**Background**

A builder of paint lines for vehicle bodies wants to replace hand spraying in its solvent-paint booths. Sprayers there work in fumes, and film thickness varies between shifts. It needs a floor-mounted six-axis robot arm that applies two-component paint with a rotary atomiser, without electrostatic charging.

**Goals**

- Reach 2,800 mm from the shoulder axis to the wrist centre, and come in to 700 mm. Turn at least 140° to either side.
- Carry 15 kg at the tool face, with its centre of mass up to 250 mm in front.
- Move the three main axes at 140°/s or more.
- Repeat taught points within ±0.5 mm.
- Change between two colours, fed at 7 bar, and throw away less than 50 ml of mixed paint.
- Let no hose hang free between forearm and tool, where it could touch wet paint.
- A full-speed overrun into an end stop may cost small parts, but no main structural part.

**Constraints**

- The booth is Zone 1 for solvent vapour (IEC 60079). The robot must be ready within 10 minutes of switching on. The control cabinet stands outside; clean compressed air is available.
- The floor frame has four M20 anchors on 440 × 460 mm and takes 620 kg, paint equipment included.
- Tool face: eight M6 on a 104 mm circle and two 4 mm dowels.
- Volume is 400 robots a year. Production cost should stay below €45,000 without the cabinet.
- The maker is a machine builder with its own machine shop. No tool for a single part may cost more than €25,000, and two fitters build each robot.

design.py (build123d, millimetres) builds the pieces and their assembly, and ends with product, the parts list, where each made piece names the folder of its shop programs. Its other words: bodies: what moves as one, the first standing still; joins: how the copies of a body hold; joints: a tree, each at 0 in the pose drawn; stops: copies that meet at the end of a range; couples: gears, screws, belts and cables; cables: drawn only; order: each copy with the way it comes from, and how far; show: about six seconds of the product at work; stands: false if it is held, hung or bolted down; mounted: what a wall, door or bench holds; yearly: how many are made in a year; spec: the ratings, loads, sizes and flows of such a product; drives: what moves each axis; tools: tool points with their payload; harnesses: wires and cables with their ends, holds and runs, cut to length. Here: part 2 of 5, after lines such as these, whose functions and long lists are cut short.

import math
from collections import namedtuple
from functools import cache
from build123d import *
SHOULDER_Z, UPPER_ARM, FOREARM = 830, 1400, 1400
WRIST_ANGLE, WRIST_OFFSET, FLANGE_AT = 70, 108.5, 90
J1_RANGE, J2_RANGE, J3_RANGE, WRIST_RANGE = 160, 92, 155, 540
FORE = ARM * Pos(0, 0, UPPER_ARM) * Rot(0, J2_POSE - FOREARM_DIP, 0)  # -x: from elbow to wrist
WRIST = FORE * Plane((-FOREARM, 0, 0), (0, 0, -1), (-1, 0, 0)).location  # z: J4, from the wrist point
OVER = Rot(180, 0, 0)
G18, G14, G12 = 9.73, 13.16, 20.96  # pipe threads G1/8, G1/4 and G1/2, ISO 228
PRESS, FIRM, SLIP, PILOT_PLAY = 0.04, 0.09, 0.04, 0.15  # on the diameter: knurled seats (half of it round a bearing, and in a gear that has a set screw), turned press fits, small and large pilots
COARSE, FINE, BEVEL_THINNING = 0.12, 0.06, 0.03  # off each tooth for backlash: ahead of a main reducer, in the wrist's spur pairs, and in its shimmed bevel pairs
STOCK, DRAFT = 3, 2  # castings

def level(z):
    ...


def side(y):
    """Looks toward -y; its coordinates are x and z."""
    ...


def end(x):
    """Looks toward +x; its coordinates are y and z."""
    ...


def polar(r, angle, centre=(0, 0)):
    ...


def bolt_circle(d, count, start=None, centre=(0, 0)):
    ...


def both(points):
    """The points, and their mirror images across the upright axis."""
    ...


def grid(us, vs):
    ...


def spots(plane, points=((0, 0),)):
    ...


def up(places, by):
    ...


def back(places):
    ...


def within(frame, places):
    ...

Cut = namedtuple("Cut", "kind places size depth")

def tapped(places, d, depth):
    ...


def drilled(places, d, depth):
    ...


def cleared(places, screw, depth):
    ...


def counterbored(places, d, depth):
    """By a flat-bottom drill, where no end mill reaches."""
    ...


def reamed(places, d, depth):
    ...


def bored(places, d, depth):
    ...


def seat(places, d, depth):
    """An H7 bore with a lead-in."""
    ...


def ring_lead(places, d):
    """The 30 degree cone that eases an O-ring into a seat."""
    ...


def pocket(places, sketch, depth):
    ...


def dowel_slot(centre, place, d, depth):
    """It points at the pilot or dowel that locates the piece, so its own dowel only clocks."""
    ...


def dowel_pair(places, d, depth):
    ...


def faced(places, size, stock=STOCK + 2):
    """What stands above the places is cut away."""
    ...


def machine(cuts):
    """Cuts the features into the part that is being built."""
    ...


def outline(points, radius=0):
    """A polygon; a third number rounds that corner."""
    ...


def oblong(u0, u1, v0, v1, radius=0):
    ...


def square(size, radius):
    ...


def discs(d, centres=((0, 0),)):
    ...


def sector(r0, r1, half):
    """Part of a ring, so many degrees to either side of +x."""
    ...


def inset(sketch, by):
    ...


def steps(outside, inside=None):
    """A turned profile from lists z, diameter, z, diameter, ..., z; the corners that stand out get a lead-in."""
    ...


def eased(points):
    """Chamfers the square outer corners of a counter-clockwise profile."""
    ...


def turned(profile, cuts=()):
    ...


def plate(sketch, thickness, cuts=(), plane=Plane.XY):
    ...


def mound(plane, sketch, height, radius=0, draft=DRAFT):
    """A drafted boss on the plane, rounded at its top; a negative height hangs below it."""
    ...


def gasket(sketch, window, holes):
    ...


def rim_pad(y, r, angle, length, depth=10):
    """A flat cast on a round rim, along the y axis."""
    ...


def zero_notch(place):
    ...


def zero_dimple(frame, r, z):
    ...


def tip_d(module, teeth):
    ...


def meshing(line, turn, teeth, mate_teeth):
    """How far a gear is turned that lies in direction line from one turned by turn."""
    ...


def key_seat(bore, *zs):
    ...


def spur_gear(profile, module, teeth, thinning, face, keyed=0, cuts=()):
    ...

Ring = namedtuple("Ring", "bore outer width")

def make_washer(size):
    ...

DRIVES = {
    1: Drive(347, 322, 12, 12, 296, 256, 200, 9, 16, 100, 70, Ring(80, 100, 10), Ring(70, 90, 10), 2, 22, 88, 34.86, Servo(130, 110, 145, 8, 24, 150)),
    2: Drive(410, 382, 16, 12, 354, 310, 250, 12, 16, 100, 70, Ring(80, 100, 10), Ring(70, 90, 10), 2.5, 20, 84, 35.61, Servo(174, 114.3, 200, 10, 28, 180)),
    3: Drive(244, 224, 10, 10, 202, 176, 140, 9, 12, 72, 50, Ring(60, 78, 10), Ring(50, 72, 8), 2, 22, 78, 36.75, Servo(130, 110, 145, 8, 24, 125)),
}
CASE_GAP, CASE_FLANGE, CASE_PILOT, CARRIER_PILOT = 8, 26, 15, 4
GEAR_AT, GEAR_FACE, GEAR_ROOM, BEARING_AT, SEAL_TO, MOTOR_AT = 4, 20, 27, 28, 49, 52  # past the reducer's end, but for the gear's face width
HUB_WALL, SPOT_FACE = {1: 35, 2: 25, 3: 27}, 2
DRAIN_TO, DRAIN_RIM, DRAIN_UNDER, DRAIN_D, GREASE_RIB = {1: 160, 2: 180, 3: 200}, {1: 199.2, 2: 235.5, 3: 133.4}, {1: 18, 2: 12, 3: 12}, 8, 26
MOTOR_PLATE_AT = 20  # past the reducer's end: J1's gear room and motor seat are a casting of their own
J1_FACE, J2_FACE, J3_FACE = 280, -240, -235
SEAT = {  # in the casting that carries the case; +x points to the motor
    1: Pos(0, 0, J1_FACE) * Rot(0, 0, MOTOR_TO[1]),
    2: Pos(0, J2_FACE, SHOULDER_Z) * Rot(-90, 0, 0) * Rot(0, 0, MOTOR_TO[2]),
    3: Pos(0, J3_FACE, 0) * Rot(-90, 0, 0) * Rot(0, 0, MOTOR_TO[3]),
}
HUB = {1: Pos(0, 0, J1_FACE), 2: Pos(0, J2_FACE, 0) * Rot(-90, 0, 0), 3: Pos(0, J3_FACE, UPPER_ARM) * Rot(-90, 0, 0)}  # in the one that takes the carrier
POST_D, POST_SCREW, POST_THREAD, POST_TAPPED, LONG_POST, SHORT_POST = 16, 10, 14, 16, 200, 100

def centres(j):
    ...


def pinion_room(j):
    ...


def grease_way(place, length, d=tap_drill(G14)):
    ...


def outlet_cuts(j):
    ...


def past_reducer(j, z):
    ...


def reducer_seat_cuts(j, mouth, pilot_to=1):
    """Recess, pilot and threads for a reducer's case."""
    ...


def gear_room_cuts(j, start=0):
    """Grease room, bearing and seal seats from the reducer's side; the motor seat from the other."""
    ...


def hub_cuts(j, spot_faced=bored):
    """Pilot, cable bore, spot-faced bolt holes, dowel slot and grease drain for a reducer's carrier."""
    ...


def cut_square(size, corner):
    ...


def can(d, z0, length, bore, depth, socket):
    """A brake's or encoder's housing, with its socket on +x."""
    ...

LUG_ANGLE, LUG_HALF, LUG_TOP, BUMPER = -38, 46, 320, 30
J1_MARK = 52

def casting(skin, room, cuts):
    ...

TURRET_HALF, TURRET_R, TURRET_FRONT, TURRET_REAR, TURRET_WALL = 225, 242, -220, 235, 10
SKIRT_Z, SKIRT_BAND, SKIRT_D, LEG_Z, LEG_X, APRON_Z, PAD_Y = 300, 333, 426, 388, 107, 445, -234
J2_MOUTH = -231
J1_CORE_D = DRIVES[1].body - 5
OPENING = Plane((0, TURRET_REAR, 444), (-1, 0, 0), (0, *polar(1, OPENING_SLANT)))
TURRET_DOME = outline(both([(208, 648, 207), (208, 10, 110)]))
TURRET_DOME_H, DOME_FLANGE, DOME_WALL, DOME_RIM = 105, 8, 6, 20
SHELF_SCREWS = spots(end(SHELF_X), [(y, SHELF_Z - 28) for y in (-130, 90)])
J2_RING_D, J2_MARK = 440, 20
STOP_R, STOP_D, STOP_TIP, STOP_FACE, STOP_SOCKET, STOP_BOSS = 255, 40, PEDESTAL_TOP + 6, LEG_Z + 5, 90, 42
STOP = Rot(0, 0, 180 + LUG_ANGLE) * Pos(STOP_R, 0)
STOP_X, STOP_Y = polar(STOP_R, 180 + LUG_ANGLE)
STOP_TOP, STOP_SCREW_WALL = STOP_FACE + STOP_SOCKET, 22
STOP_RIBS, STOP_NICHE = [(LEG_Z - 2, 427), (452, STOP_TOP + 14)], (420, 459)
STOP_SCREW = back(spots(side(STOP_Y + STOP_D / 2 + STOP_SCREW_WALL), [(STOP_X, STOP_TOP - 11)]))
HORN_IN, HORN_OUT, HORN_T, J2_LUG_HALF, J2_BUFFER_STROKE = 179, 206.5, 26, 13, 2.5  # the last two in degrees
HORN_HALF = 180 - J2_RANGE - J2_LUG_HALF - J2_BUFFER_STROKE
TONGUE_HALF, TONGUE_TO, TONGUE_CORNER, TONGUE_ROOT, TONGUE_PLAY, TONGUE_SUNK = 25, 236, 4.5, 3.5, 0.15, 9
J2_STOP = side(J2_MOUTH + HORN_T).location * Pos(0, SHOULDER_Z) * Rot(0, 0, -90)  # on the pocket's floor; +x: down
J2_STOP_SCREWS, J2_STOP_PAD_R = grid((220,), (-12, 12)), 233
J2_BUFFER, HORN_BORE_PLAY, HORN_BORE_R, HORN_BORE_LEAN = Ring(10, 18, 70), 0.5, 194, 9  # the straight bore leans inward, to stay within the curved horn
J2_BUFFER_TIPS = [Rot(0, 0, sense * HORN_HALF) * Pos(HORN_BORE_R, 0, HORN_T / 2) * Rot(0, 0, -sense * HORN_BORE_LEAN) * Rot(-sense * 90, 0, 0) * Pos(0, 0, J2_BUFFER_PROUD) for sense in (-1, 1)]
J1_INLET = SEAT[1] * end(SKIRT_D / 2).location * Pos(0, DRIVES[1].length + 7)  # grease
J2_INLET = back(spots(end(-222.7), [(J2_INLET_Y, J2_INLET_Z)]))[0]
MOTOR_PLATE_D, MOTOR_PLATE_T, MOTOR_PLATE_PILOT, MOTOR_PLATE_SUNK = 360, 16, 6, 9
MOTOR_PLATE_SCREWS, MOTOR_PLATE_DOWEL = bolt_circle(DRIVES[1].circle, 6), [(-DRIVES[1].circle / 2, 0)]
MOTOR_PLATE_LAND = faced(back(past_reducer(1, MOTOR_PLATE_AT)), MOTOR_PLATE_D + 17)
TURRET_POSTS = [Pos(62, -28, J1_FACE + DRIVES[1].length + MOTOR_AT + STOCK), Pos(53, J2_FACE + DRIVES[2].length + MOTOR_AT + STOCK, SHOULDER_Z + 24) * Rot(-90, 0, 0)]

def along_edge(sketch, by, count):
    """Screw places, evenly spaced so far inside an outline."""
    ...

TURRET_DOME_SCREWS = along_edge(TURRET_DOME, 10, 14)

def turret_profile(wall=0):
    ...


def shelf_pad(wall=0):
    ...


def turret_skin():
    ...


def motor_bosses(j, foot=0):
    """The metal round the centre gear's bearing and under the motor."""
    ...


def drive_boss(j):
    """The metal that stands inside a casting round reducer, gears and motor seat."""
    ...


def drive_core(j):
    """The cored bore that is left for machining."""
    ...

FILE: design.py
@cache
def turret_room():
    with BuildPart() as room:
        add(mound(side(0), turret_profile(TURRET_WALL), -TURRET_FRONT - TURRET_WALL, 8, 1.1))
        add(mound(side(0), turret_profile(TURRET_WALL), TURRET_WALL - TURRET_REAR, 8, 1.1))
        extrude(level(SKIRT_Z + 16) * discs(SKIRT_D - 2 * TURRET_WALL - 4), 150)
        add(mound(side(TURRET_REAR), oblong(-TURRET_R, STOP_X + STOP_BOSS, LEG_Z, STOP_RIBS[1][1], 10), TURRET_REAR - STOP_Y + STOP_BOSS - 2, 6, 1.1), mode=Mode.SUBTRACT)
        add([mound(Plane(inlet), discs(GREASE_RIB + 2), -40) for inlet in (J1_INLET, J2_INLET)], mode=Mode.SUBTRACT)
        split(bisect_by=OPENING.offset(-20), keep=Keep.BOTTOM)
        extrude(OPENING.offset(-30) * inset(TURRET_DOME, DOME_RIM), 70)
        add(shelf_pad(TURRET_WALL))
        add([mound(Plane(place).offset(5), discs(17), -24, 3) for place in SHELF_SCREWS], mode=Mode.SUBTRACT)
        add([mound(level(J1_FACE), discs(DRIVES[1].flange + 34), DRIVES[1].length + MOTOR_PLATE_AT + STOCK, 2), drive_boss(2)], mode=Mode.SUBTRACT)
        add(mound(Plane(J2_STOP).offset(12), oblong(HORN_IN, TONGUE_TO + 14, -60, 60, 14), -40, 6), mode=Mode.SUBTRACT)
        add([drive_core(1), drive_core(2)])
        extrude(level(J1_FACE) * discs(J1_CORE_D), DRIVES[1].length + MOTOR_AT)
    return room.part


def tongue_pocket():
    """Its mouth is chamfered for the fillets at the tongue's root."""
    half, mouth = TONGUE_HALF + TONGUE_PLAY, HORN_OUT + 2
    edge = [(TONGUE_TO + TONGUE_PLAY, half, TONGUE_CORNER), (mouth, half), (mouth - 8, half + 8, TONGUE_CORNER), (mouth - 18, half + 8, TONGUE_CORNER)]
    return outline(edge + [(u, -v, *r) for u, v, *r in reversed(edge)])


def turret_cuts():
    case_face, ring = past_reducer(1, -CASE_PILOT)[0], CASE_PILOT + MOTOR_PLATE_AT
    return [
        faced(back(spots(level(SKIRT_Z))), SKIRT_D + 16, 6),
        *reducer_seat_cuts(1, SKIRT_Z - J1_FACE, MOTOR_PLATE_AT),
        MOTOR_PLATE_LAND,
        bored(spots(Plane(case_face), MOTOR_PLATE_SCREWS), 15, MOTOR_PLATE_SUNK),
        cleared(spots(Plane(case_face), MOTOR_PLATE_SCREWS), 8, ring),
        reamed(spots(Plane(case_face), MOTOR_PLATE_DOWEL), 8, ring),
        zero_notch(Pos(*polar(SKIRT_D / 2 + 2.5, J1_MARK), SKIRT_Z) * OVER),
        faced([STOP * Pos(0, 0, STOP_FACE) * OVER], STOP_D + 10),
        drilled([STOP * Pos(0, 0, STOP_FACE) * OVER], STOP_D, STOP_SOCKET),
        bored(up(STOP_SCREW, 36), 19, 36),
        cleared(STOP_SCREW, 10, STOP_SCREW_WALL + 2),
        faced(spots(side(J2_MOUTH), [(0, SHOULDER_Z)]), 2 * J2_STOP_PAD_R + 10),
        *reducer_seat_cuts(2, J2_MOUTH - J2_FACE),
        faced([J2_STOP], tongue_pocket(), HORN_T),
        tapped(spots(Plane(J2_STOP), J2_STOP_SCREWS), 8, 15),
        *gear_room_cuts(2),
        zero_notch(side(J2_MOUTH).location * Pos(*polar(J2_RING_D / 2 - 1.3, J2_MARK, (0, SHOULDER_Z)))),
        tapped(TURRET_POSTS[1:], POST_SCREW, POST_TAPPED),
        faced(SHELF_SCREWS[:1], oblong(-40, 275, -32, 32, 10), 6),
        tapped(SHELF_SCREWS, 6, 12),
        faced(spots(OPENING), oblong(-260, 260, -50, 700, 30)),
        tapped(spots(OPENING, TURRET_DOME_SCREWS), 6, 12.6),
    ]


TURRET_GREASE_CUTS = grease_way(J1_INLET, (SKIRT_D - DRIVES[1].body) / 2 + 2) + grease_way(J2_INLET, 62)


def make_turret():
    return casting(turret_skin(), turret_room(), turret_cuts() + TURRET_GREASE_CUTS)


def dome_skin(sketch, height, radius):
    with BuildPart() as skin:
        add(mound(level(-STOCK), sketch, DOME_FLANGE + STOCK, 2))
        add(mound(level(0), inset(sketch, 19), height, radius, 10))
        fillet(skin.faces().filter_by(Plane.XY).sort_by(Axis.Z)[1].inner_wires()[0].edges(), 3)
    return skin.part


def dome_room(sketch, height, radius):
    return mound(level(-STOCK), inset(sketch, 19 + DOME_WALL), height + STOCK - DOME_WALL, radius - DOME_WALL, 10)


def dome_cuts(sketch, screws):
    return [faced(back(spots(level(0))), inset(sketch, -10).mirror(Plane.XZ)), cleared(back(spots(level(0), screws)), 6, DOME_FLANGE)]


TURRET_COVER = (TURRET_DOME, TURRET_DOME_H, 55)


def make_turret_cover():
    return casting(dome_skin(*TURRET_COVER), dome_room(*TURRET_COVER), dome_cuts(TURRET_DOME, TURRET_DOME_SCREWS))


def make_turret_gasket():
    return gasket(TURRET_DOME, inset(TURRET_DOME, DOME_RIM), TURRET_DOME_SCREWS)


@cache
def motor_plate_skin():
    d, top = DRIVES[1], MOTOR_PLATE_AT + MOTOR_PLATE_T
    with BuildPart() as skin:
        add(mound(level(d.length + top), discs(MOTOR_PLATE_D + 2 * STOCK), -MOTOR_PLATE_T - MOTOR_PLATE_PILOT - STOCK))
        add([boss & mound(level(d.length + top), discs(MOTOR_PLATE_D), MOTOR_AT) for boss in motor_bosses(1, top)])
        add(mound(level(d.length), discs(tip_d(d.module, d.gear)), GEAR_ROOM - STOCK, 3), mode=Mode.SUBTRACT)
        add(mound(level(d.length), discs(d.tube), top - 1, 3), mode=Mode.SUBTRACT)
    return SEAT[1] * skin.part


def motor_plate_cuts():
    land, pilot_end = Plane(past_reducer(1, MOTOR_PLATE_AT)[0]), past_reducer(1, MOTOR_PLATE_AT - MOTOR_PLATE_PILOT)
    return [
        faced(pilot_end, MOTOR_PLATE_D + 20),
        pocket(pilot_end, discs(MOTOR_PLATE_D + 20) - discs(DRIVES[1].body - PILOT_PLAY), MOTOR_PLATE_PILOT),
        pocket(spots(land), discs(MOTOR_PLATE_D + 46) - discs(MOTOR_PLATE_D), MOTOR_PLATE_T + 0.5),
        *gear_room_cuts(1, GEAR_ROOM),
        bored(spots(Plane(pilot_end[0]), [(centres(1), 0)]), pinion_room(1), GEAR_ROOM),
        tapped(spots(land, MOTOR_PLATE_SCREWS), 8, MOTOR_PLATE_T),
        reamed(spots(land, MOTOR_PLATE_DOWEL), 8, 10),
        tapped(TURRET_POSTS[:1], POST_SCREW, POST_TAPPED),
    ]


def make_motor_plate():
    with BuildPart() as piece:
        add(motor_plate_skin())
        machine(motor_plate_cuts())
    return piece.part


STOP_LEAN = 180 - J1_RANGE
STOP_FLAT = STOP_R * math.sin(math.radians(STOP_LEAN)) - LUG_HALF - BUMPER  # from the pin's axis: a flat lies on a bumper at each end of J1's range
STOP_PIN = steps((STOP_TIP, STOP_D, STOP_TOP))  # bright bar, h11
STOP_FLATS = [pocket([Rot(0, 0, sense * (90 + STOP_LEAN)) * Pos(0, 0, STOP_TIP) * OVER for sense in (1, -1)], oblong(STOP_FLAT, STOP_FLAT + 22, -30, 30, 10), LUG_TOP + 2 - STOP_TIP)]
STOP_PIN_THREAD = [tapped(within(STOP.inverse(), up(STOP_SCREW, -STOP_SCREW_WALL)), 10, 26)]


def make_stop_pin():
    return turned(STOP_PIN, STOP_FLATS + STOP_PIN_THREAD)


J2_STOP_CUTS = [bored(spots(level(HORN_T), J2_STOP_SCREWS), 15, TONGUE_SUNK), cleared(spots(level(HORN_T), J2_STOP_SCREWS), 8, HORN_T)]
HORN_BORES = [Cut("passage", J2_BUFFER_TIPS, J2_BUFFER.outer + HORN_BORE_PLAY, J2_BUFFER.width - 0.3 * HORN_BORE_PLAY)]  # the buffer stands on the drill's cone


def make_j2_stop_block():
    with BuildPart() as block:
        with BuildSketch() as plan:
            add(sector(HORN_IN, HORN_OUT, HORN_HALF))
            add(oblong(HORN_BORE_R, TONGUE_TO, -TONGUE_HALF, TONGUE_HALF, TONGUE_CORNER))
            fillet([v for v in plan.vertices() if abs(abs(v.Y) - TONGUE_HALF) < 0.01 and v.X < HORN_OUT], TONGUE_ROOT)
        extrude(amount=HORN_T)
        machine(J2_STOP_CUTS + HORN_BORES)
    return block.part


# ---------------------------------------------------------------- upper arm
ARM_OUT, ARM_MID, ARM_IN, ARM_WALL = -381, -274, -244, 9
COVER_Y, COVER_T, RIM_W, RIM_T = -384, 5, 24, 20
SHOULDER_CORNER, ELBOW_CORNER = 90, 50  # of the windows under the covers, which the arm's bending and twist pass round
SHOULDER_FLANGE_D, ELBOW_FLANGE_D = 472, 250
SHOULDER_PAD_R, SHOULDER_PADS, J3_MARK = 238, (J2_MARK, 30), -5
SHOULDER_SCREWS = both([(73, 289), (142, 166), (196, 32), (172, -101), (68, -187)])
ELBOW_SCREWS = both([(0, UPPER_ARM + 105), (99, UPPER_ARM + 35), (107, UPPER_ARM - 82), (64, UPPER_ARM - 193)])
CLAMP_PLATES = spots(side(COVER_Y), [(20, 388), (-20, 1045)])
CLAMP_PLATE_SCREWS = grid((-102,), (-27, 27)) + grid((102,), (-27, 27))
CLAMP_BOSSES = [place * Pos(*p) for place in CLAMP_PLATES for p in CLAMP_PLATE_SCREWS]
ARM_RIBS = (480, 720, 960)  # across the inner wall
ARM_GATE = (-142, ARM_MID, 650)  # a pad where the runner is cut off
ARM_MOUNTS, MOUNT_H = spots(side(-270), [(0, 225), (0, UPPER_ARM - 160)]), 36
ARM_EARTH = spots(side(J2_FACE - HUB_WALL[2]), [(62, 40)])
J2_LUG, J2_LUG_H = HUB[2] * Pos(0, 0, CARRIER_PILOT) * Rot(0, 0, -90), 33  # on the flange, toward the elbow
J2_LUG_OUTLINE = sector(HORN_IN, HORN_OUT - 1.5, J2_LUG_HALF)
# J3's stop is a soft steel pin in the arm's inner face, whose buffer meets a lug of the elbow housing from either side.
# The buffer is thin, so that the stalled drive leaves the wrist clear of the turret. A crash bends the pin, which is then changed
J3_STOP_R, J3_STOP_ANGLE, J3_STOP_SOCKET, J3_STOP_BOSS, J3_BUFFER = 170, 32, 55, 68, Ring(32, 42, 40)  # the angle: rearward from the line to the shoulder
J3_STOP_X, J3_STOP_Z = polar(J3_STOP_R, J3_STOP_ANGLE - 90, (0, UPPER_ARM))
J3_STOP = side(J3_FACE + CARRIER_PILOT).location * Pos(J3_STOP_X, J3_STOP_Z) * OVER  # at the socket's mouth
J3_PIN_TIP, J3_PIN_GRIP = J3_BUFFER.width + 3, 64
J3_PIN = steps((-J3_STOP_SOCKET, J3_BUFFER.bore - PILOT_PLAY, J3_BUFFER.width, J3_BUFFER.bore + 4, J3_PIN_TIP))
J3_PIN_SCREW = spots(level(J3_PIN_GRIP - J3_STOP_SOCKET))
J3_PIN_CUTS = [bored(spots(level(J3_PIN_TIP)), 15, J3_PIN_TIP + J3_STOP_SOCKET - J3_PIN_GRIP), cleared(J3_PIN_SCREW, 8, J3_PIN_GRIP)]


def pear(r, neck, blend):
    """A disc that flows into a neck."""
    with BuildSketch() as shape:
        Circle(r)
        add(neck)
        fillet([v for v in shape.vertices() if abs(math.hypot(v.X, v.Y) - r) < 0.01 and v.Y > 1], blend)
    return shape.sketch


def tongue(half, z, r, corner=0):
    """From half width at z to a round end of radius r about the elbow."""
    lean = math.degrees(math.atan2(z - UPPER_ARM, half) + math.acos(r / math.hypot(half, z - UPPER_ARM)))
    x, top = polar(r, lean, (0, UPPER_ARM))
    with BuildSketch() as shape:
        with BuildLine():
            Polyline((-x, top), (-half, z), (half, z), (x, top))
            ThreePointArc((x, top), (0, UPPER_ARM + r), (-x, top))
        make_face()
        if corner:
            fillet(shape.vertices().group_by(Axis.Y)[0], corner)
    return shape.sketch


ARM_OUTLINE = pear(221, tongue(149, 0, 132), 200)
SHOULDER_COVER = pear(210, outline(both([(136, 301, 35), (146, 0)])), 200)
ELBOW_COVER = tongue(121, UPPER_ARM - 205, 116, 30)
ARM_WINDOWS = [inset(inset(cover, RIM_W + corner), -corner) for cover, corner in ((SHOULDER_COVER, SHOULDER_CORNER), (ELBOW_COVER, ELBOW_CORNER))]


@cache
def upper_arm_skin():
    with BuildPart() as skin:
        add(mound(side(ARM_MID), ARM_OUTLINE, ARM_MID - ARM_OUT, 32))
        add(mound(side(ARM_MID), ARM_OUTLINE, ARM_MID - ARM_IN, 22))
        for cover in (SHOULDER_COVER, ELBOW_COVER):
            add(mound(side(COVER_Y + 40), inset(cover, -4), 40 + STOCK, 0, 3))
        for place in CLAMP_BOSSES:
            add(mound(Plane(place).offset(-25), discs(22), 25, 1, 3))
        add(mound(side(ARM_MID), Pos(ARM_GATE[0], ARM_GATE[2]) * oblong(-STOCK, 8, -30, 30, 3), -14, 1))
        add(mound(side(ARM_MID), discs(ELBOW_FLANGE_D, [(0, UPPER_ARM)]), ARM_MID - J3_FACE - CARRIER_PILOT - STOCK))
        add(mound(side(ARM_MID), discs(SHOULDER_FLANGE_D), ARM_MID - J2_FACE - CARRIER_PILOT - STOCK))
        add(mound(side(ARM_MID), discs(SHOULDER_FLANGE_D), 70, 0, 16))
        add([rim_pad(ARM_MID, SHOULDER_PAD_R, angle, ARM_MID - J2_FACE - CARRIER_PILOT - 1) for angle in SHOULDER_PADS])
        add(Pos(0, 0, UPPER_ARM) * rim_pad(ARM_MID, DRAIN_RIM[3] + 0.6, -DRAIN_TO[3], ARM_MID - J3_FACE - 1, 16))
        add(mound(Plane(J2_LUG), inset(J2_LUG_OUTLINE, -STOCK - 2), J2_LUG_H))
        add(mound(Plane(J3_STOP).offset(-25), discs(J3_STOP_BOSS), 25 + STOCK))
    return skin.part


@cache
def upper_arm_room():
    hollow = inset(ARM_OUTLINE, ARM_WALL)
    with BuildPart() as room:
        add(mound(side(ARM_MID), hollow, ARM_MID - ARM_OUT - ARM_WALL, 32 - ARM_WALL))
        add(mound(side(ARM_MID), hollow, ARM_MID - ARM_IN + ARM_WALL, 22 - ARM_WALL))
        for cover, window in zip((SHOULDER_COVER, ELBOW_COVER), ARM_WINDOWS):
            add(mound(side(COVER_Y), inset(cover, -4), -RIM_T, 4), mode=Mode.SUBTRACT)
            extrude(side(COVER_Y + 30) * window, 70)
        for place in CLAMP_BOSSES:
            add(mound(Plane(place), discs(30), -24, 4), mode=Mode.SUBTRACT)
        for place in ARM_MOUNTS:
            add(mound(Plane(place).offset(-24), discs(30), 24, 3), mode=Mode.SUBTRACT)
        for z in ARM_RIBS:
            add(mound(side(ARM_IN), oblong(-160, 160, z - 5, z + 5), 34, 2), mode=Mode.SUBTRACT)
        add(mound(Plane(J2_LUG).offset(-CARRIER_PILOT), oblong(DRIVES[2].carrier / 2 - 20, HORN_OUT + 6, -60, 60, 16), -HUB_WALL[2], 6), mode=Mode.SUBTRACT)
        add(mound(Plane(J3_STOP).offset(-15), oblong(-J3_STOP_BOSS / 2 - 2, J3_STOP_BOSS, -J3_STOP_BOSS / 2 - 2, J3_STOP_BOSS / 2 + 2, 24), -J3_STOP_SOCKET - 14, 6), mode=Mode.SUBTRACT)
        for j in (2, 3):
            add(mound(Plane(HUB[j]), discs(DRIVES[j].carrier + 24), -HUB_WALL[j], 6), mode=Mode.SUBTRACT)
            add(mound(Plane(HUB[j]), Rot(0, 0, DRAIN_TO[j]) * oblong(DRIVES[j].carrier / 2, DRAIN_RIM[j], -GREASE_RIB / 2, GREASE_RIB / 2, 5), -2 * DRAIN_UNDER[j], 3), mode=Mode.SUBTRACT)
            extrude(Plane(HUB[j]).offset(-40) * discs(DRIVES[j].tube - 12), 80)
    return room.part


def upper_arm_cuts():
    return [
        faced(spots(side(COVER_Y)), inset(SHOULDER_COVER, -14)),
        faced(spots(side(COVER_Y)), inset(ELBOW_COVER, -14)),
        tapped(spots(side(COVER_Y), SHOULDER_SCREWS + ELBOW_SCREWS) + CLAMP_BOSSES, 6, 13),
        tapped(ARM_MOUNTS + ARM_EARTH, 6, 12),
        faced([J2_LUG], inset(J2_LUG_OUTLINE, -34) - J2_LUG_OUTLINE, J2_LUG_H + 2),
        faced([J2_LUG * Rot(0, 0, 180)], inset(sector(DRIVES[2].carrier / 2, SHOULDER_FLANGE_D / 2, 180 - J2_LUG_HALF - 4), -10)),
        faced(up([HUB[2]], CARRIER_PILOT), DRIVES[2].carrier),
        faced(up([HUB[3]], CARRIER_PILOT), ELBOW_FLANGE_D + 10),
        faced([J3_STOP], J3_STOP_BOSS + 6),
        seat([J3_STOP], J3_BUFFER.bore, J3_STOP_SOCKET),
        tapped(up([J3_STOP], -J3_STOP_SOCKET), 8, 18),
        pocket(back(spots(side(ARM_MID + 30), [ARM_GATE[::2]])), oblong(-125, 0, -44, 44, 10), 30.5),
        *hub_cuts(2),
        *hub_cuts(3),
        zero_notch(HUB[3] * Pos(*polar(ELBOW_FLANGE_D / 2 - 1.6, -J3_MARK), CARRIER_PILOT)),
    ]


def make_upper_arm():
    return casting(upper_arm_skin(), upper_arm_room(), upper_arm_cuts() + outlet_cuts(2) + outlet_cuts(3))


def make_j3_stop_pin():
    return turned(J3_PIN, J3_PIN_CUTS)


def make_tie_mount():
    with BuildPart() as mount:
        extrude(discs(18), MOUNT_H)
        extrude(level(MOUNT_H) * oblong(-4, 4, 0, 34, 1), -6)
        machine([bored(spots(level(MOUNT_H)), 11, MOUNT_H - 6), cleared(spots(level(6)), 6, 6)])
    return mount.part


def cover_plate(sketch, screws):
    return plate(sketch, COVER_T, [cleared(spots(level(COVER_T), screws), 6, COVER_T)])


def make_shoulder_cover():
    return cover_plate(SHOULDER_COVER, SHOULDER_SCREWS)


def make_elbow_cover():
    return cover_plate(ELBOW_COVER, ELBOW_SCREWS)


def make_shoulder_gasket():
    return gasket(SHOULDER_COVER, inset(SHOULDER_COVER, RIM_W), SHOULDER_SCREWS)


def make_elbow_gasket():
    return gasket(ELBOW_COVER, inset(ELBOW_COVER, RIM_W), ELBOW_SCREWS)


# ---------------------------------------------------------------- elbow housing
HOUSING_NEAR, HOUSING_MID, HOUSING_FAR, HOUSING_WALL, HOUSING_DRAFT = -155, -115, 110, 8, 3
NOSE_X, NOSE_T, J3_MOUTH, J3_HUB_D = -259, 16, -228, 272
ELBOW_PAD_R, ELBOW_PADS = 138, (J3_MARK, -44)
HOUSING_OUTLINE = outline([(-275, -139, 26), (210, -150, 125), (210, 174, 118), (-160, 174, 110), (-275, 136, 26)])
HOUSING_DOME = outline([(-252, -127, 48), (197, -137, 112), (197, 161, 105), (-158, 161, 100), (-252, 130, 48)])
HOUSING_COVER = (HOUSING_DOME.mirror(Plane.XZ), 34, 18)
HOUSING_DOME_SCREWS = along_edge(HOUSING_DOME, 10, 12)
HOUSING_COVER_CUTS = dome_cuts(HOUSING_COVER[0], [(x, -z) for x, z in HOUSING_DOME_SCREWS])
NOSE_WINDOW = outline([(-138, 95), (-138, -102), (-68, -102), (-15, -119), (15, -119), (60, -105), (90, -70), (90, 95)], 12)
NOSE_SCREWS = [(-128, 112), (-55, 112), (20, 112), (80, 112), (-128, -117), (-70, -119), (45, -120), (84, -106)]
NOSE_DOWELS = [(-99, -118), (50, 112)]
FIN_Y, FIN_SCREWS = -133, [(-245, 166), (-222, 168)]
HOUSING_POST = back(spots(side(J3_FACE + DRIVES[3].length + MOTOR_AT + STOCK), [(-9, 46)]))
J3_INLET = Pos(21, -141.5, 173)  # grease, between two screws of the case
J3_INLET_L = 94
HOUSING_GREASE_CUTS = grease_way(J3_INLET, J3_INLET_L, 10)
J3_LUG, J3_LUG_H = side(HOUSING_NEAR).location * Rot(0, 0, 180 + J3_STOP_ANGLE), 62  # it has a hollow for the stop's buffer in each flank
J3_LUG_OUTLINE = oblong(J3_HUB_D / 2 - 50, J3_STOP_R + 14, -59, 59, 24)  # its corners stay within the housing's outline
J3_LUG_HOLLOWS = within(J3_LUG, spots(level(HOUSING_NEAR - J3_FACE - CARRIER_PILOT - J3_PIN_TIP - 4), [polar(J3_STOP_R, sense * (180 - J3_RANGE)) for sense in (-1, 1)]))


@cache
def elbow_housing_skin():
    fin = outline([(-256, 120), (-190, 120), (-190, 177, 8), (-256, 177, 8)])
    with BuildPart() as skin:
        add(mound(side(HOUSING_MID), HOUSING_OUTLINE, HOUSING_MID - HOUSING_NEAR, 10, HOUSING_DRAFT))
        add(mound(side(HOUSING_MID), HOUSING_OUTLINE, HOUSING_MID - HOUSING_FAR - STOCK, 0, HOUSING_DRAFT))
        add(mound(side(HOUSING_NEAR + 5), discs(J3_HUB_D), HOUSING_NEAR + 5 - J3_MOUTH + STOCK))
        add([rim_pad(HOUSING_NEAR + 5, ELBOW_PAD_R, angle, HOUSING_NEAR + 5 - J3_MOUTH + 1) for angle in ELBOW_PADS])
        add(mound(side(HOUSING_MID), fin, HOUSING_MID - FIN_Y, 1))
        add(mound(Plane(J3_LUG).offset(-5), J3_LUG_OUTLINE, J3_LUG_H + 5, 3))
        split(bisect_by=end(NOSE_X - STOCK))
    return skin.part


@cache
def elbow_housing_room():
    hollow = inset(HOUSING_OUTLINE, HOUSING_WALL)
    with BuildPart() as room:
        add(mound(side(HOUSING_MID), hollow, HOUSING_MID - HOUSING_NEAR - HOUSING_WALL, 5, HOUSING_DRAFT))
        add(mound(side(HOUSING_MID), hollow, HOUSING_MID - HOUSING_FAR + 18, 5, HOUSING_DRAFT))
        extrude(side(HOUSING_FAR + 40) * inset(HOUSING_DOME, DOME_RIM), 70)
        split(bisect_by=end(NOSE_X + 26))
        add([drive_boss(3), mound(Plane(J3_INLET), square(GREASE_RIB + 2, 6), -J3_INLET_L, 0, 1.1)], mode=Mode.SUBTRACT)
        add(drive_core(3))
        extrude(end(NOSE_X - 50) * NOSE_WINDOW, 85)
    return room.part


def elbow_housing_cuts():
    return [
        faced(spots(side(J3_MOUTH)), J3_HUB_D + 8),
        *reducer_seat_cuts(3, J3_MOUTH - J3_FACE),
        *gear_room_cuts(3),
        faced(J3_LUG_HOLLOWS, J3_BUFFER.outer, J3_BUFFER.width),
        tapped(spots(side(FIN_Y), FIN_SCREWS), 6, 13),
        faced(back(spots(side(HOUSING_FAR))), oblong(-300, 240, -200, 180, 30)),
        tapped(back(spots(side(HOUSING_FAR), HOUSING_DOME_SCREWS)), 6, 12.6),
        tapped(HOUSING_POST, POST_SCREW, POST_TAPPED),
        faced(back(spots(end(NOSE_X))), oblong(-190, 150, -175, 175, 30)),
        tapped(back(spots(end(NOSE_X), NOSE_SCREWS)), 8, 16),
        *dowel_pair(back(spots(end(NOSE_X), NOSE_DOWELS)), 8, 12),
    ]


def make_elbow_housing():
    return casting(elbow_housing_skin(), elbow_housing_room(), elbow_housing_cuts() + HOUSING_GREASE_CUTS)


def make_housing_cover():
    return casting(dome_skin(*HOUSING_COVER), dome_room(*HOUSING_COVER), HOUSING_COVER_CUTS)


def make_housing_gasket():
    return gasket(HOUSING_DOME, inset(HOUSING_DOME, DOME_RIM), HOUSING_DOME_SCREWS)


# ---------------------------------------------------------------- forearm: a beam with three shafts in it, bolted into a socket at each end
NOSE_FRONT, WRIST_REAR, WRIST_FLANGE_T, WRIST_SPIGOT = NOSE_X - NOSE_T, -195, 10, 14

WRIST_FLANGE_X = -FOREARM - WRIST_REAR
RAIL_FROM = WRIST_FLANGE_X + WRIST_FLANGE_T
WRIST_D, WRIST_BORE = 240, 206
RING_MODULE, RING_TEETH, WRIST_PINION, TRANSFER_MODULE, TRANSFER_TEETH, SMALL_FACE, SMALL_LENGTH = 2, 63, 17, 1.5, 36, 12, 26
SHAFT_D, SHAFT_R, SHAFT_ANGLE = 15, RING_MODULE * (RING_TEETH + WRIST_PINION) / 2, {4: -120, 5: -60, 6: -90}
SHAFTS = {j: polar(SHAFT_R, a) for j, a in SHAFT_ANGLE.items()}
TRANSFER_LINE, GEARHEAD_RATIO = {4: 124, 5: 75, 6: 98.5}, {4: 16, 5: 12, 6: 10}
WRIST_MOTORS = {j: polar(TRANSFER_MODULE * TRANSFER_TEETH, a, SHAFTS[j]) for j, a in TRANSFER_LINE.items()}
RING_AT = {4: 136, 5: 151, 6: 166}  # behind the wrist point
PINION_AT = {4: RING_AT[4], 5: RING_AT[5], 6: RING_AT[6] + SMALL_FACE - SMALL_LENGTH}
TRANSFER_X, SHAFT_BEARING = NOSE_X + 3, Ring(15, 28, 7)
SHAFT_TURN = {j: meshing(a, -90, RING_TEETH, WRIST_PINION) for j, a in SHAFT_ANGLE.items()}
# Every gear on a shaft stands between a ball bearing and a needle bearing: in the pinion bridge at the wrist, in the gear case at the elbow
NEEDLE_BEARING, BRIDGE_AT, GEAR_CASE_T, GEAR_CASE_FLOOR = Ring(15, 21, 12), 122, 44, 12
SHAFT_FROM, SHAFT_TO = BRIDGE_AT + 2 - FOREARM, NOSE_X + GEAR_CASE_T - 2
SHAFT_LENGTH = SHAFT_TO - SHAFT_FROM
SHAFT = {j: FORE * end(SHAFT_FROM).location * Pos(*SHAFTS[j]) * Rot(0, 0, SHAFT_TURN[j]) for j in SHAFTS}
GEAR_SEATS = {j: (PINION_AT[j] - FOREARM - SHAFT_FROM, TRANSFER_X - SHAFT_FROM) for j in SHAFTS}
HUB_WAY = {4: Location(), 5: Location(), 6: Pos(0, 0, SMALL_LENGTH) * OVER}  # the middle shaft's gears are turned round
BEAM_T, BEAM_BORE, BEAM_SPREAD, BEAM_SOCKET, FLARE_LENGTH = 42, 33, 32, 3, 70
BEAM_FROM, BEAM_TO = WRIST_FLANGE_X + FLARE_LENGTH - 20, NOSE_FRONT + BEAM_SOCKET
BEAM_SCREWS, NOSE_SUNK, FLANGE_SUNK = [polar(r, a) for r in (66, 92) for a in (-105, -75)], 7, 9  # between the bores
BRIDGE_R, BRIDGE_W, BRIDGE_LEG, BRIDGE_SOCKET = 82, 32, 30, 3
BRIDGE_LEGS = [polar(BRIDGE_R, a) for a in (-150, -30)]
RAIL_AT, RAIL = (-10, 62), 40
RAIL_SIDE = RAIL_AT[0] - RAIL / 2
PUMPS, PUMP_STUB, PUMP_TAIL, PUMP_CIRCLE = [(-108, -72), (-70, 54)], 36, 110, 46
PUMP_SCREWS = [p for centre in PUMPS for p in bolt_circle(PUMP_CIRCLE, 3, 90, centre)]
GEAR_CASE_OUTLINE = outline([(-105, -45), (-105, 28), (88, 28), (88, -60), (62, -99), (12, -115), (-12, -115), (-58, -101), (-76, -78), (-78, -59)], 10)
GEAR_CASE_SCREWS, GEAR_CASE_DOWELS = [(-96, 19), (-30, 19), (79, 19), (77, -57)], [(-80, 18), (63, 20)]
GEARHEAD_D, GEARHEAD_L, GEARHEAD_PILOT, SMALL_STATOR, SMALL_BRAKE, SMALL_ENCODER = 60, 55, 40, 82, 24, 22
GEARHEAD_SCREWS = bolt_circle(52, 4)
GEARMOTOR = {j: FORE * end(NOSE_X + GEAR_CASE_T).location * Pos(*WRIST_MOTORS[j]) * Rot(0, 0, 90) for j in SHAFTS}  # sockets upward
OUTPUT = {j: GEARMOTOR[j] * Rot(0, 0, meshing(TRANSFER_LINE[j], SHAFT_TURN[j], TRANSFER_TEETH, TRANSFER_TEETH) - 90) for j in SHAFTS}
OUTPUT_END = TRANSFER_X - NOSE_X - GEAR_CASE_T
WRIST_SCREWS = [polar(110.5, a) for a in (-45, 0, 45, 90, 135, 180, 225)]
WRIST_DOWEL = [polar(110.5, 207)]
GUIDE_D, GUIDE_WALL, GUIDE_MOUTH, GUIDE_END, COLLAR_SEAT = 56, 2, -620, 44 - FOREARM, 64
COLLAR_HUB, COLLAR_SCREW_AT = 72, 16
GUIDE_SEAL = Ring(68, 80, 5)  # in the wrist flange, on the ground end of the J6 tube
EXHAUST_SPOT = back(spots(end(NOSE_FRONT), [(62, 66)]))  # purge air leaves here through a flow switch, after pedestal, turret, upper arm and elbow
FLOW_SWITCH, FLOW_SWITCH_L = EXHAUST_SPOT[0] * Pos(0, 0, -NOSE_T) * OVER, 56
SHAFT_SPACERS = {j: -WRIST_REAR - WRIST_SPIGOT - PINION_AT[j] - SMALL_LENGTH for j in SHAFTS}  # from pinion to bearing
REAR_SPACER = TRANSFER_X - NOSE_X
# Between its bearings each shaft is a steel tube, pressed on the knurled plugs of two hardened ends: 32000 N m/rad at the joint
TORQUE_TUBE, TORQUE_WALL, PLUG_D, PLUG_L, SHAFT_COLLAR, SHAFT_SHOULDER, SHAFT_NECK = 30, 3, 25, 35, 4, 19, 22
TORQUE_FROM, TORQUE_TO = BEAM_FROM + 2 + SHAFT_COLLAR - SHAFT_FROM, BEAM_TO - 2 - SHAFT_COLLAR - SHAFT_FROM
FRONT_SHOULDER, REAR_SHOULDER = WRIST_FLANGE_X - WRIST_SPIGOT + SHAFT_BEARING.width - SHAFT_FROM, NOSE_X - SHAFT_BEARING.width - SHAFT_FROM
# The front bearing locates the shaft. The rear one slides in its H7 seat on a wave washer, as the warm beam outgrows the steel
WAVE_WASHER, WAVE_GAP, BALL_RACE = Ring(21.5, 27.5, 0.3), 2, 0.8
WRIST_SUNK = 6


def crescent(thickness, r=SHAFT_R, spread=BEAM_SPREAD):
    """The beam's section: it follows the three shafts round the hose guide."""
    with BuildSketch() as shape:
        SlotArc(Edge.make_three_point_arc(*[polar(r, SHAFT_ANGLE[6] + a) for a in (-spread, 0, spread)]), thickness)
    return shape.sketch


def beam_section():
    return crescent(BEAM_T) - discs(BEAM_BORE, SHAFTS.values())


BEAM_EDGE = polar(SHAFT_R, SHAFT_ANGLE[6] - BEAM_SPREAD)  # the centre of its rounded near edge
BEAM_SIDE, STEADY_X = BEAM_EDGE[0] - BEAM_T / 2, -485
BEAM_PLUGS = within(Rot(-BEAM_SPREAD, 0, 0), back(spots(level(-SHAFT_R - BEAM_T / 2), grid((-1050, -830, -610), (0,)))))  # threads for the user's clips, 5 deep at most
STEADY_SCREWS = spots(side(BEAM_SIDE), grid((STEADY_X - 7, STEADY_X + 7), BEAM_EDGE[1:]))
CLIP_SPOT = spots(level(BEAM_EDGE[1] + BEAM_T / 2), [(-658, BEAM_EDGE[0])])
BEAM_CUTS = [tapped(BEAM_PLUGS + STEADY_SCREWS + CLIP_SPOT, 5, 8), tapped(spots(end(BEAM_TO), BEAM_SCREWS) + back(spots(end(BEAM_FROM), BEAM_SCREWS)), 8, 27)]


def make_beam():
    return plate(beam_section(), BEAM_TO - BEAM_FROM, BEAM_CUTS, end(BEAM_FROM))


def nose_plate_cuts():
    rear, front = end(NOSE_X), end(NOSE_FRONT)
    return [
        seat(spots(rear, SHAFTS.values()), SHAFT_BEARING.outer, SHAFT_BEARING.width + WAVE_GAP),
        drilled(spots(rear, SHAFTS.values()), SHAFT_SHOULDER + 2, NOSE_T),
        seat(back(spots(front, PUMPS)), PUMP_STUB, NOSE_T),
        ring_lead(back(spots(front, PUMPS)), PUMP_STUB),
        cleared(spots(rear, PUMP_SCREWS), 4, NOSE_T),
        cleared(spots(rear, NOSE_SCREWS), 8, NOSE_T),
        cleared(spots(rear, [RAIL_AT]), 10, NOSE_T),
        tapped(spots(rear, GEAR_CASE_SCREWS), 6, NOSE_T),
        reamed(spots(rear, GEAR_CASE_DOWELS), 6, 8),
        reamed(spots(rear, NOSE_DOWELS), 8, 10),
        bored(spots(rear, BEAM_SCREWS), 14, NOSE_SUNK),
        cleared(spots(rear, BEAM_SCREWS), 8, NOSE_T),
        tapped(EXHAUST_SPOT, G12, NOSE_T),
        pocket(back(spots(front)), crescent(BEAM_T + 0.1).mirror(Plane.XZ), BEAM_SOCKET),
    ]


NOSE_OUTLINE = outline([(-152, -137), (108, -127), (108, 129), (-152, 139)], 10)


def make_nose_plate():
    return plate(NOSE_OUTLINE, NOSE_T, nose_plate_cuts(), end(NOSE_FRONT))


@cache
def wrist_flange_skin():
    rear = end(WRIST_FLANGE_X + WRIST_FLANGE_T)
    with BuildPart() as skin:
        add(mound(rear, discs(WRIST_D + 2 * STOCK), -WRIST_FLANGE_T - WRIST_SPIGOT - STOCK))
        loft([rear.offset(x) * crescent(BEAM_T + more, spread=BEAM_SPREAD - less) for x, more, less in ((-1, 24, 2), (15, 15, 1), (35, 9, 0.3), (FLARE_LENGTH - WRIST_FLANGE_T, 6, 0))])
    return skin.part


def wrist_flange_cuts():
    front, rear, through = end(WRIST_FLANGE_X - WRIST_SPIGOT), end(WRIST_FLANGE_X + WRIST_FLANGE_T), WRIST_SPIGOT + WRIST_FLANGE_T
    return [
        faced(back(spots(front)), WRIST_D + 20),
        pocket(back(spots(front)), discs(WRIST_D + 46) - discs(WRIST_BORE - SLIP), WRIST_SPIGOT),  # finished to its own housing, for it sets the pinions' depth of mesh
        pocket(back(spots(end(WRIST_FLANGE_X))), discs(WRIST_D + 46) - discs(WRIST_D), WRIST_FLANGE_T + 0.5),
        seat(back(spots(front, SHAFTS.values())), SHAFT_BEARING.outer - PRESS / 2, SHAFT_BEARING.width),
        drilled(back(spots(front, SHAFTS.values())), SHAFT_NECK + 2, WRIST_SPIGOT + FLARE_LENGTH),
        seat(back(spots(front)), GUIDE_SEAL.outer, GUIDE_SEAL.width),
        seat(spots(rear), COLLAR_SEAT, through - GUIDE_SEAL.width),
        cleared(back(spots(front, [RAIL_AT])), 10, through),
        bored(back(spots(front, [RAIL_AT])), 18, 11),
        bored(back(spots(front, BEAM_SCREWS)), 14, FLANGE_SUNK),
        cleared(back(spots(front, BEAM_SCREWS)), 8, BEAM_FROM - WRIST_FLANGE_X + WRIST_SPIGOT),
        seat(back(spots(front, BRIDGE_LEGS)), BRIDGE_LEG, BRIDGE_SOCKET),
        cleared(back(spots(front, BRIDGE_LEGS)), 8, through),
        dowel_slot(*back(spots(end(WRIST_FLANGE_X), [(0, 0), *WRIST_DOWEL])), 6, WRIST_FLANGE_T),
        cleared(back(spots(end(WRIST_FLANGE_X), WRIST_SCREWS)), 6, WRIST_FLANGE_T),
        counterbored(spots(rear, WRIST_SCREWS), 11, WRIST_SUNK),
        pocket(spots(end(WRIST_FLANGE_X + FLARE_LENGTH)), crescent(BEAM_T + 0.1), WRIST_FLANGE_X + FLARE_LENGTH - BEAM_FROM),
    ]


def make_wrist_flange():
    with BuildPart() as flange:
        add(wrist_flange_skin())
        machine(wrist_flange_cuts())
    return flange.part


BRIDGE_H = -WRIST_REAR - WRIST_SPIGOT + BRIDGE_SOCKET - BRIDGE_AT


def pinion_bridge_cuts():
    feet, web, free = end(BRIDGE_AT + BRIDGE_H - FOREARM), end(BRIDGE_AT + NEEDLE_BEARING.width - FOREARM), BRIDGE_H - NEEDLE_BEARING.width
    return [
        pocket(spots(feet), crescent(66, BRIDGE_R, 24), free),
        pocket(spots(feet, BRIDGE_LEGS), discs(BRIDGE_LEG + 42) - discs(BRIDGE_LEG - SLIP), free),
        seat(spots(web, SHAFTS.values()), NEEDLE_BEARING.outer - PRESS, NEEDLE_BEARING.width),
        tapped(spots(feet, BRIDGE_LEGS), 8, 22),
    ]


def make_pinion_bridge():
    return plate(crescent(BRIDGE_W, BRIDGE_R, 60), BRIDGE_H, pinion_bridge_cuts(), end(BRIDGE_AT - FOREARM))


PINION_SHAFT = steps((0, SHAFT_D, FRONT_SHOULDER, SHAFT_SHOULDER, FRONT_SHOULDER + 3, SHAFT_NECK, TORQUE_FROM - SHAFT_COLLAR, TORQUE_TUBE, TORQUE_FROM, PLUG_D + PRESS, TORQUE_FROM + PLUG_L))
SHAFT_JOURNAL = steps((TORQUE_TO - PLUG_L, PLUG_D + PRESS, TORQUE_TO, TORQUE_TUBE, TORQUE_TO + SHAFT_COLLAR, SHAFT_SHOULDER, REAR_SHOULDER, SHAFT_D, SHAFT_LENGTH))
JOURNAL_CUTS = [key_seat(SHAFT_D, TRANSFER_X - SHAFT_FROM + SMALL_LENGTH / 2)]
TORQUE_TUBE_CUTS = [reamed(spots(level(TORQUE_TO)) + back(spots(level(TORQUE_FROM))), PLUG_D, PLUG_L + 2)]


def shaft_cuts(j):
    return [key_seat(SHAFT_D, GEAR_SEATS[j][0] + SMALL_LENGTH / 2)]


def make_j4_shaft():
    return turned(PINION_SHAFT, shaft_cuts(4))


def make_j5_shaft():
    return turned(PINION_SHAFT, shaft_cuts(5))


def make_j6_shaft():
    return turned(PINION_SHAFT, shaft_cuts(6))


def make_torque_tube():
    return plate(discs(TORQUE_TUBE) - discs(TORQUE_TUBE - 2 * TORQUE_WALL), TORQUE_TO - TORQUE_FROM, TORQUE_TUBE_CUTS, level(TORQUE_FROM))


def make_shaft_journal():
    return turned(SHAFT_JOURNAL, JOURNAL_CUTS)


def make_shaft_spacer(length):
    return make_washer(Ring(SHAFT_D + 0.1, 19, length))


SMALL_HUB = 24
SMALL_SET_SCREW = Plane((0, SMALL_HUB / 2, (SMALL_FACE + SMALL_LENGTH) / 2), (1, 0, 0), (0, 1, 0)).location
SMALL_GEAR_CUTS = [tapped([SMALL_SET_SCREW], 4, 5)]


def small_gear_profile(module, teeth):
    return steps((0, tip_d(module, teeth), SMALL_FACE, SMALL_HUB, SMALL_LENGTH), (0, SHAFT_D - PRESS / 2, SMALL_LENGTH))


def make_wrist_pinion():
    return spur_gear(small_gear_profile(RING_MODULE, WRIST_PINION), RING_MODULE, WRIST_PINION, FINE, (0, SMALL_FACE), SHAFT_D, SMALL_GEAR_CUTS)


def make_transfer_gear():
    return spur_gear(small_gear_profile(TRANSFER_MODULE, TRANSFER_TEETH), TRANSFER_MODULE, TRANSFER_TEETH, FINE, (0, SMALL_FACE), SHAFT_D, SMALL_GEAR_CUTS)


def gear_case_cuts():
    front, floor = end(NOSE_X), end(NOSE_X + GEAR_CASE_T - GEAR_CASE_FLOOR)
    room = discs(tip_d(TRANSFER_MODULE, TRANSFER_TEETH) + 4, [*SHAFTS.values(), *WRIST_MOTORS.values(), (-38, -42), (20, -45)])
    screws = [(y + u, z + v) for y, z in WRIST_MOTORS.values() for u, v in GEARHEAD_SCREWS]
    return [
        pocket(back(spots(front)), room.mirror(Plane.XZ), GEAR_CASE_T - GEAR_CASE_FLOOR),
        seat(back(spots(floor, WRIST_MOTORS.values())), GEARHEAD_PILOT, GEAR_CASE_FLOOR),
        cleared(back(spots(floor, screws)), 4, GEAR_CASE_FLOOR),
        bored(back(spots(floor, screws)), 8, 4),
        cleared(back(spots(front, GEAR_CASE_SCREWS)), 6, GEAR_CASE_T),
        *dowel_pair(back(spots(front, GEAR_CASE_DOWELS)), 6, 10),
        seat(back(spots(floor, SHAFTS.values())), NEEDLE_BEARING.outer - PRESS, GEAR_CASE_FLOOR),
    ]


def make_gear_case():
    return plate(GEAR_CASE_OUTLINE, GEAR_CASE_T, gear_case_cuts(), end(NOSE_X))


def make_gearhead_case():
    profile = steps((-3, GEARHEAD_PILOT - SLIP, 0, GEARHEAD_D, GEARHEAD_L), (-3, 20.2, 14, 42.2, GEARHEAD_L))
    return turned(profile, [tapped(back(spots(level(0), GEARHEAD_SCREWS)), 4, 10)])


def make_gearhead_output():
    profile = steps((OUTPUT_END, SHAFT_D, OUTPUT_END + SMALL_LENGTH, 20, 14.2, 42, 44), (OUTPUT_END, 0, 26, 12.2, 44))
    return turned(profile, [key_seat(SHAFT_D, OUTPUT_END + SMALL_LENGTH / 2)])


def make_wrist_motor_stator():
    with BuildPart() as stator:
        with BuildSketch(level(GEARHEAD_L)):
            add(cut_square(GEARHEAD_D, 7))
            Circle(17, mode=Mode.SUBTRACT)
        extrude(amount=SMALL_STATOR)
    return stator.part


def make_wrist_motor_rotor():
    return turned(steps((26.2, 12, GEARHEAD_L + 2, 33, GEARHEAD_L + SMALL_STATOR - 0.2, 10, GEARHEAD_L + SMALL_STATOR + SMALL_BRAKE + 8)))


def make_wrist_motor_brake():
    return can(58, GEARHEAD_L + SMALL_STATOR, SMALL_BRAKE, 10.2, SMALL_BRAKE, (18, 13))


def make_wrist_motor_encoder():
    return can(52, GEARHEAD_L + SMALL_STATOR + SMALL_BRAKE, SMALL_ENCODER, 10.2, 9, (16, 12))


GUIDE_CUTS = [drilled(spots(end(GUIDE_D / 2), [(0, RAIL_FROM + COLLAR_SCREW_AT - GUIDE_END)]), 5.2, GUIDE_WALL + 1)]
GUIDE_COLLAR = steps((-18, COLLAR_SEAT + FIRM, 0, COLLAR_HUB, 32), (-18, GUIDE_D - FIRM, 32))
COLLAR_SCREW = spots(end(COLLAR_HUB / 2), [(0, COLLAR_SCREW_AT)])  # its tip pins the guide
GUIDE_COLLAR_CUTS = [tapped(COLLAR_SCREW, 5, 9)]


def make_hose_guide():
    return plate(discs(GUIDE_D) - discs(GUIDE_D - 2 * GUIDE_WALL), GUIDE_MOUTH - GUIDE_END, GUIDE_CUTS)


def make_guide_collar():
    return turned(GUIDE_COLLAR, GUIDE_COLLAR_CUTS)


# ---------------------------------------------------------------- hollow wrist
# Its gears run in grease. A shim sets the J4 bearings' preload, one behind a bevel its depth of mesh, and one at the far end of each tube its end play.
# Each is cut from stock half as thick again, and ground to the gap measured.
# A seal on the end of the J6 tube and an elbow liner in each knuckle shut the hose way off from the gears.
# Its thin lip seals are made to size, and have no catalogue number
# Pieces on the J4 axis lie in TUBE, whose z runs backward from the wrist point.
TUBE = WRIST * OVER
HOSE_BORE, WRIST_FRONT, WRIST_FRONT_D = 65, 48, 190
SHIM, SHIM_STOCK = 1, 1.5
J4_BEARING, J4_SEAL, J4_BEARINGS_AT = Ring(150, 176, 13), Ring(160, 176, 7), (57, 83 - SHIM)
J5_BEARING, J5_SEAL, J5_BEARING_AT, J5_THREAD, J5_FACE = Ring(100, 116, 8), Ring(105, 112, 5), 48, 120, 66
J6_BEARING, J6_SEAL, J6_BEARING_AT, J6_THREAD, J6_FACE = Ring(90, 106, 8), Ring(95, 102, 5), 56, 110, 74
SLIM_BEARING, SLIM_AT = Ring(70, 81, 5), 42
TUBE_BEARINGS_AT, IDLER_BEARINGS_AT, INNER_BEARINGS_AT = (60, 140 - SHIM), (SLIM_AT, WRIST_OFFSET - SLIM_AT - 5), (SLIM_AT, 132)  # none lies under a press fit
HUB_PILOT, SPIGOT_END, HUB_FLANGE, HUB_SCREWS = 124, 96, 11, bolt_circle(140, 8)  # the hob runs out between the J4 ring gear's teeth and this flange
J5_GEAR_SEAT, J6_GEAR_SEAT = 88, 69.5
# The J5 crown slides into the knuckle on four spring pins, which carry its torque. A nut in its bore draws it against the J5 bearing; pitch 1.
CROWN_D, CROWN_PILOT, CROWN_LIP_AT, CROWN_END, CROWN_THREAD = 105, 94, 50, 52.5, 76
NUT_T, KNUCKLE_D, KNUCKLE_FROM = 6, 116, J5_FACE + 7
KNUCKLE_BAND_D, KNUCKLE_BAND_TO = 130, KNUCKLE_FROM + 16
FLANGE_SCREWS, TOOL_SCREWS, TOOL_DOWELS = bolt_circle(77.5, 8), bolt_circle(104, 8), bolt_circle(104, 2, 0)

WRIST_HOUSING = eased([
    (WRIST_FRONT_D / 2 - 3, WRIST_FRONT), (WRIST_FRONT_D / 2, WRIST_FRONT + 3), (WRIST_D / 2, -WRIST_REAR - 22), (WRIST_D / 2, -WRIST_REAR),
    (WRIST_BORE / 2, -WRIST_REAR), (WRIST_BORE / 2, BRIDGE_AT + 2), (J4_BEARING.outer / 2, 112), (J4_BEARING.outer / 2, J4_BEARINGS_AT[1]), (84, J4_BEARINGS_AT[1]),
    (84, J4_BEARINGS_AT[0] + J4_BEARING.width), (J4_BEARING.outer / 2, J4_BEARINGS_AT[0] + J4_BEARING.width), (J4_BEARING.outer / 2, WRIST_FRONT)])
GREASE_ANGLE = -42
GREASE_SPOT = [Rot(0, 0, GREASE_ANGLE) * end(107.5).location * Pos(0, 120)]
WRIST_HOUSING_CUTS = [
    tapped(spots(level(-WRIST_REAR), [(-z, y) for y, z in WRIST_SCREWS]), 6, 14),
    reamed(spots(level(-WRIST_REAR), [(-z, y) for y, z in WRIST_DOWEL]), 6, 9),
    zero_dimple(OVER, WRIST_FRONT_D / 2 + 1.2, -WRIST_FRONT - 7),
]
GREASE_CUTS = [faced(GREASE_SPOT, 14), tapped(GREASE_SPOT, 6, 13)]


def make_wrist_housing():
    return turned(WRIST_HOUSING, WRIST_HOUSING_CUTS + GREASE_CUTS)


BEND_PIVOT = ((J5_FACE - 4 + 46 * math.cos(math.radians(WRIST_ANGLE))) / math.sin(math.radians(WRIST_ANGLE)), -46)
TO_J5 = Rot(0, WRIST_ANGLE, 0)


def bend_sections(radii):
    """Circles that fan out about the inside of the bend, from the J4 axis to the J5 axis."""
    x, z = BEND_PIVOT
    last = x * math.cos(math.radians(WRIST_ANGLE)) - z * math.sin(math.radians(WRIST_ANGLE))
    shares = [k / (len(radii) - 1) for k in range(len(radii))]
    return [Pos(x, 0, z) * Rot(0, WRIST_ANGLE * s, 0) * Pos(-x - (last - x) * s, 0, 0) * discs(2 * r) for s, r in zip(shares, radii)]


@cache
def inner_knuckle_skin():
    with BuildPart() as skin:
        loft(bend_sections((79, 76.5, 73, 69.5, 66)))
        extrude(level(BEND_PIVOT[1]) * discs(J4_SEAL.bore + 4), -SPIGOT_END - STOCK - BEND_PIVOT[1])
        extrude(TO_J5 * Pos(0, 0, J5_FACE - 4) * discs(132), 4 + STOCK)
    return skin.part


@cache
def inner_knuckle_room():
    with BuildPart() as room:
        loft(bend_sections((54, 57, 58, 56.5, 52)))
        extrude(level(BEND_PIVOT[1]) * discs(108), -110)
        extrude(TO_J5 * Pos(0, 0, J5_FACE - 4) * discs(104), 50)
    return room.part


# Turned faces of the knuckles, as z, diameter, z, ...
SLEEVE_AT = WRIST_FRONT - 1
INNER_SPIGOT = (-BEND_PIVOT[1] - 1.5, J4_SEAL.bore, SLEEVE_AT, J4_BEARING.bore, SPIGOT_END)
INNER_J4_BORE = (30, 115, 56, HUB_PILOT, SPIGOT_END)
INNER_J5_BORE = (30, 113, J5_BEARING_AT, J5_BEARING.outer, J5_BEARING_AT + 8, J5_THREAD, J5_FACE)
OUTER_SPIGOT = (-KNUCKLE_FROM, J5_SEAL.bore, -J5_BEARING_AT - 8, J5_BEARING.bore, -J5_BEARING_AT - 0.5)
SPIGOT_ROOT = (7.5, 2.5)  # width and height of the cone at its root, where the J6 bore passes behind it
OUTER_J5_BORE = (-KNUCKLE_FROM - 8, CROWN_THREAD, -CROWN_END - 0.5, CROWN_PILOT, OUTER_SPIGOT[-1])
OUTER_BACK_BORE = (-KNUCKLE_FROM - 8, SLIM_BEARING.outer, -IDLER_BEARINGS_AT[1])  # the threaded rib takes the idler's thrust one way, the crown nut the other
OUTER_J6_BORE = (14, 101, J6_BEARING_AT, J6_BEARING.outer, J6_BEARING_AT + 8, J6_THREAD, J6_FACE)
LINER_BEND, LINER_BOSS, LINER_PIN_D, LINER_PIN_TIP, LINER_PIN_L = 42, 46, 4, 33.3, (40, 24)
LINER_MIDDLE = polar(LINER_BEND / math.cos(math.radians(WRIST_ANGLE / 2)) - LINER_BEND, -WRIST_ANGLE / 2)
LINER_PINS = [spots(side(-LINER_PIN_TIP - length), [LINER_MIDDLE])[0] for length in LINER_PIN_L]  # plain dowels, set in sealant
INNER_KNUCKLE_CUTS = [
    tapped(within(OVER, spots(level(SPIGOT_END), HUB_SCREWS)), 5, 16),
    reamed(up(LINER_PINS[:1], 3), LINER_PIN_D, 21),
    zero_dimple(Location(), 78.7, -41),
    zero_dimple(TO_J5, 66.4, J5_FACE - 6),
]
SEAL_SLEEVE = steps((SLEEVE_AT, J4_SEAL.bore, J4_BEARINGS_AT[0]), (SLEEVE_AT, J4_BEARING.bore + SLIP, J4_BEARINGS_AT[0]))  # the J4 seal's hard track, bedded in retaining compound
CROWN_PIN_D, CROWN_PIN_L, CROWN_PIN_WALL, CROWN_PIN_SLOT = 3, 10, 0.6, 0.36  # ISO 8752 spring pin as fitted; it is 3.5 across when free
CROWN_PINS = spots(level(CROWN_END), bolt_circle(87.5, 4))


def radial(r, z):
    return [Rot(0, 0, angle) * end(r).location * Pos(0, z) for angle in (45, 135, -45, -135)]
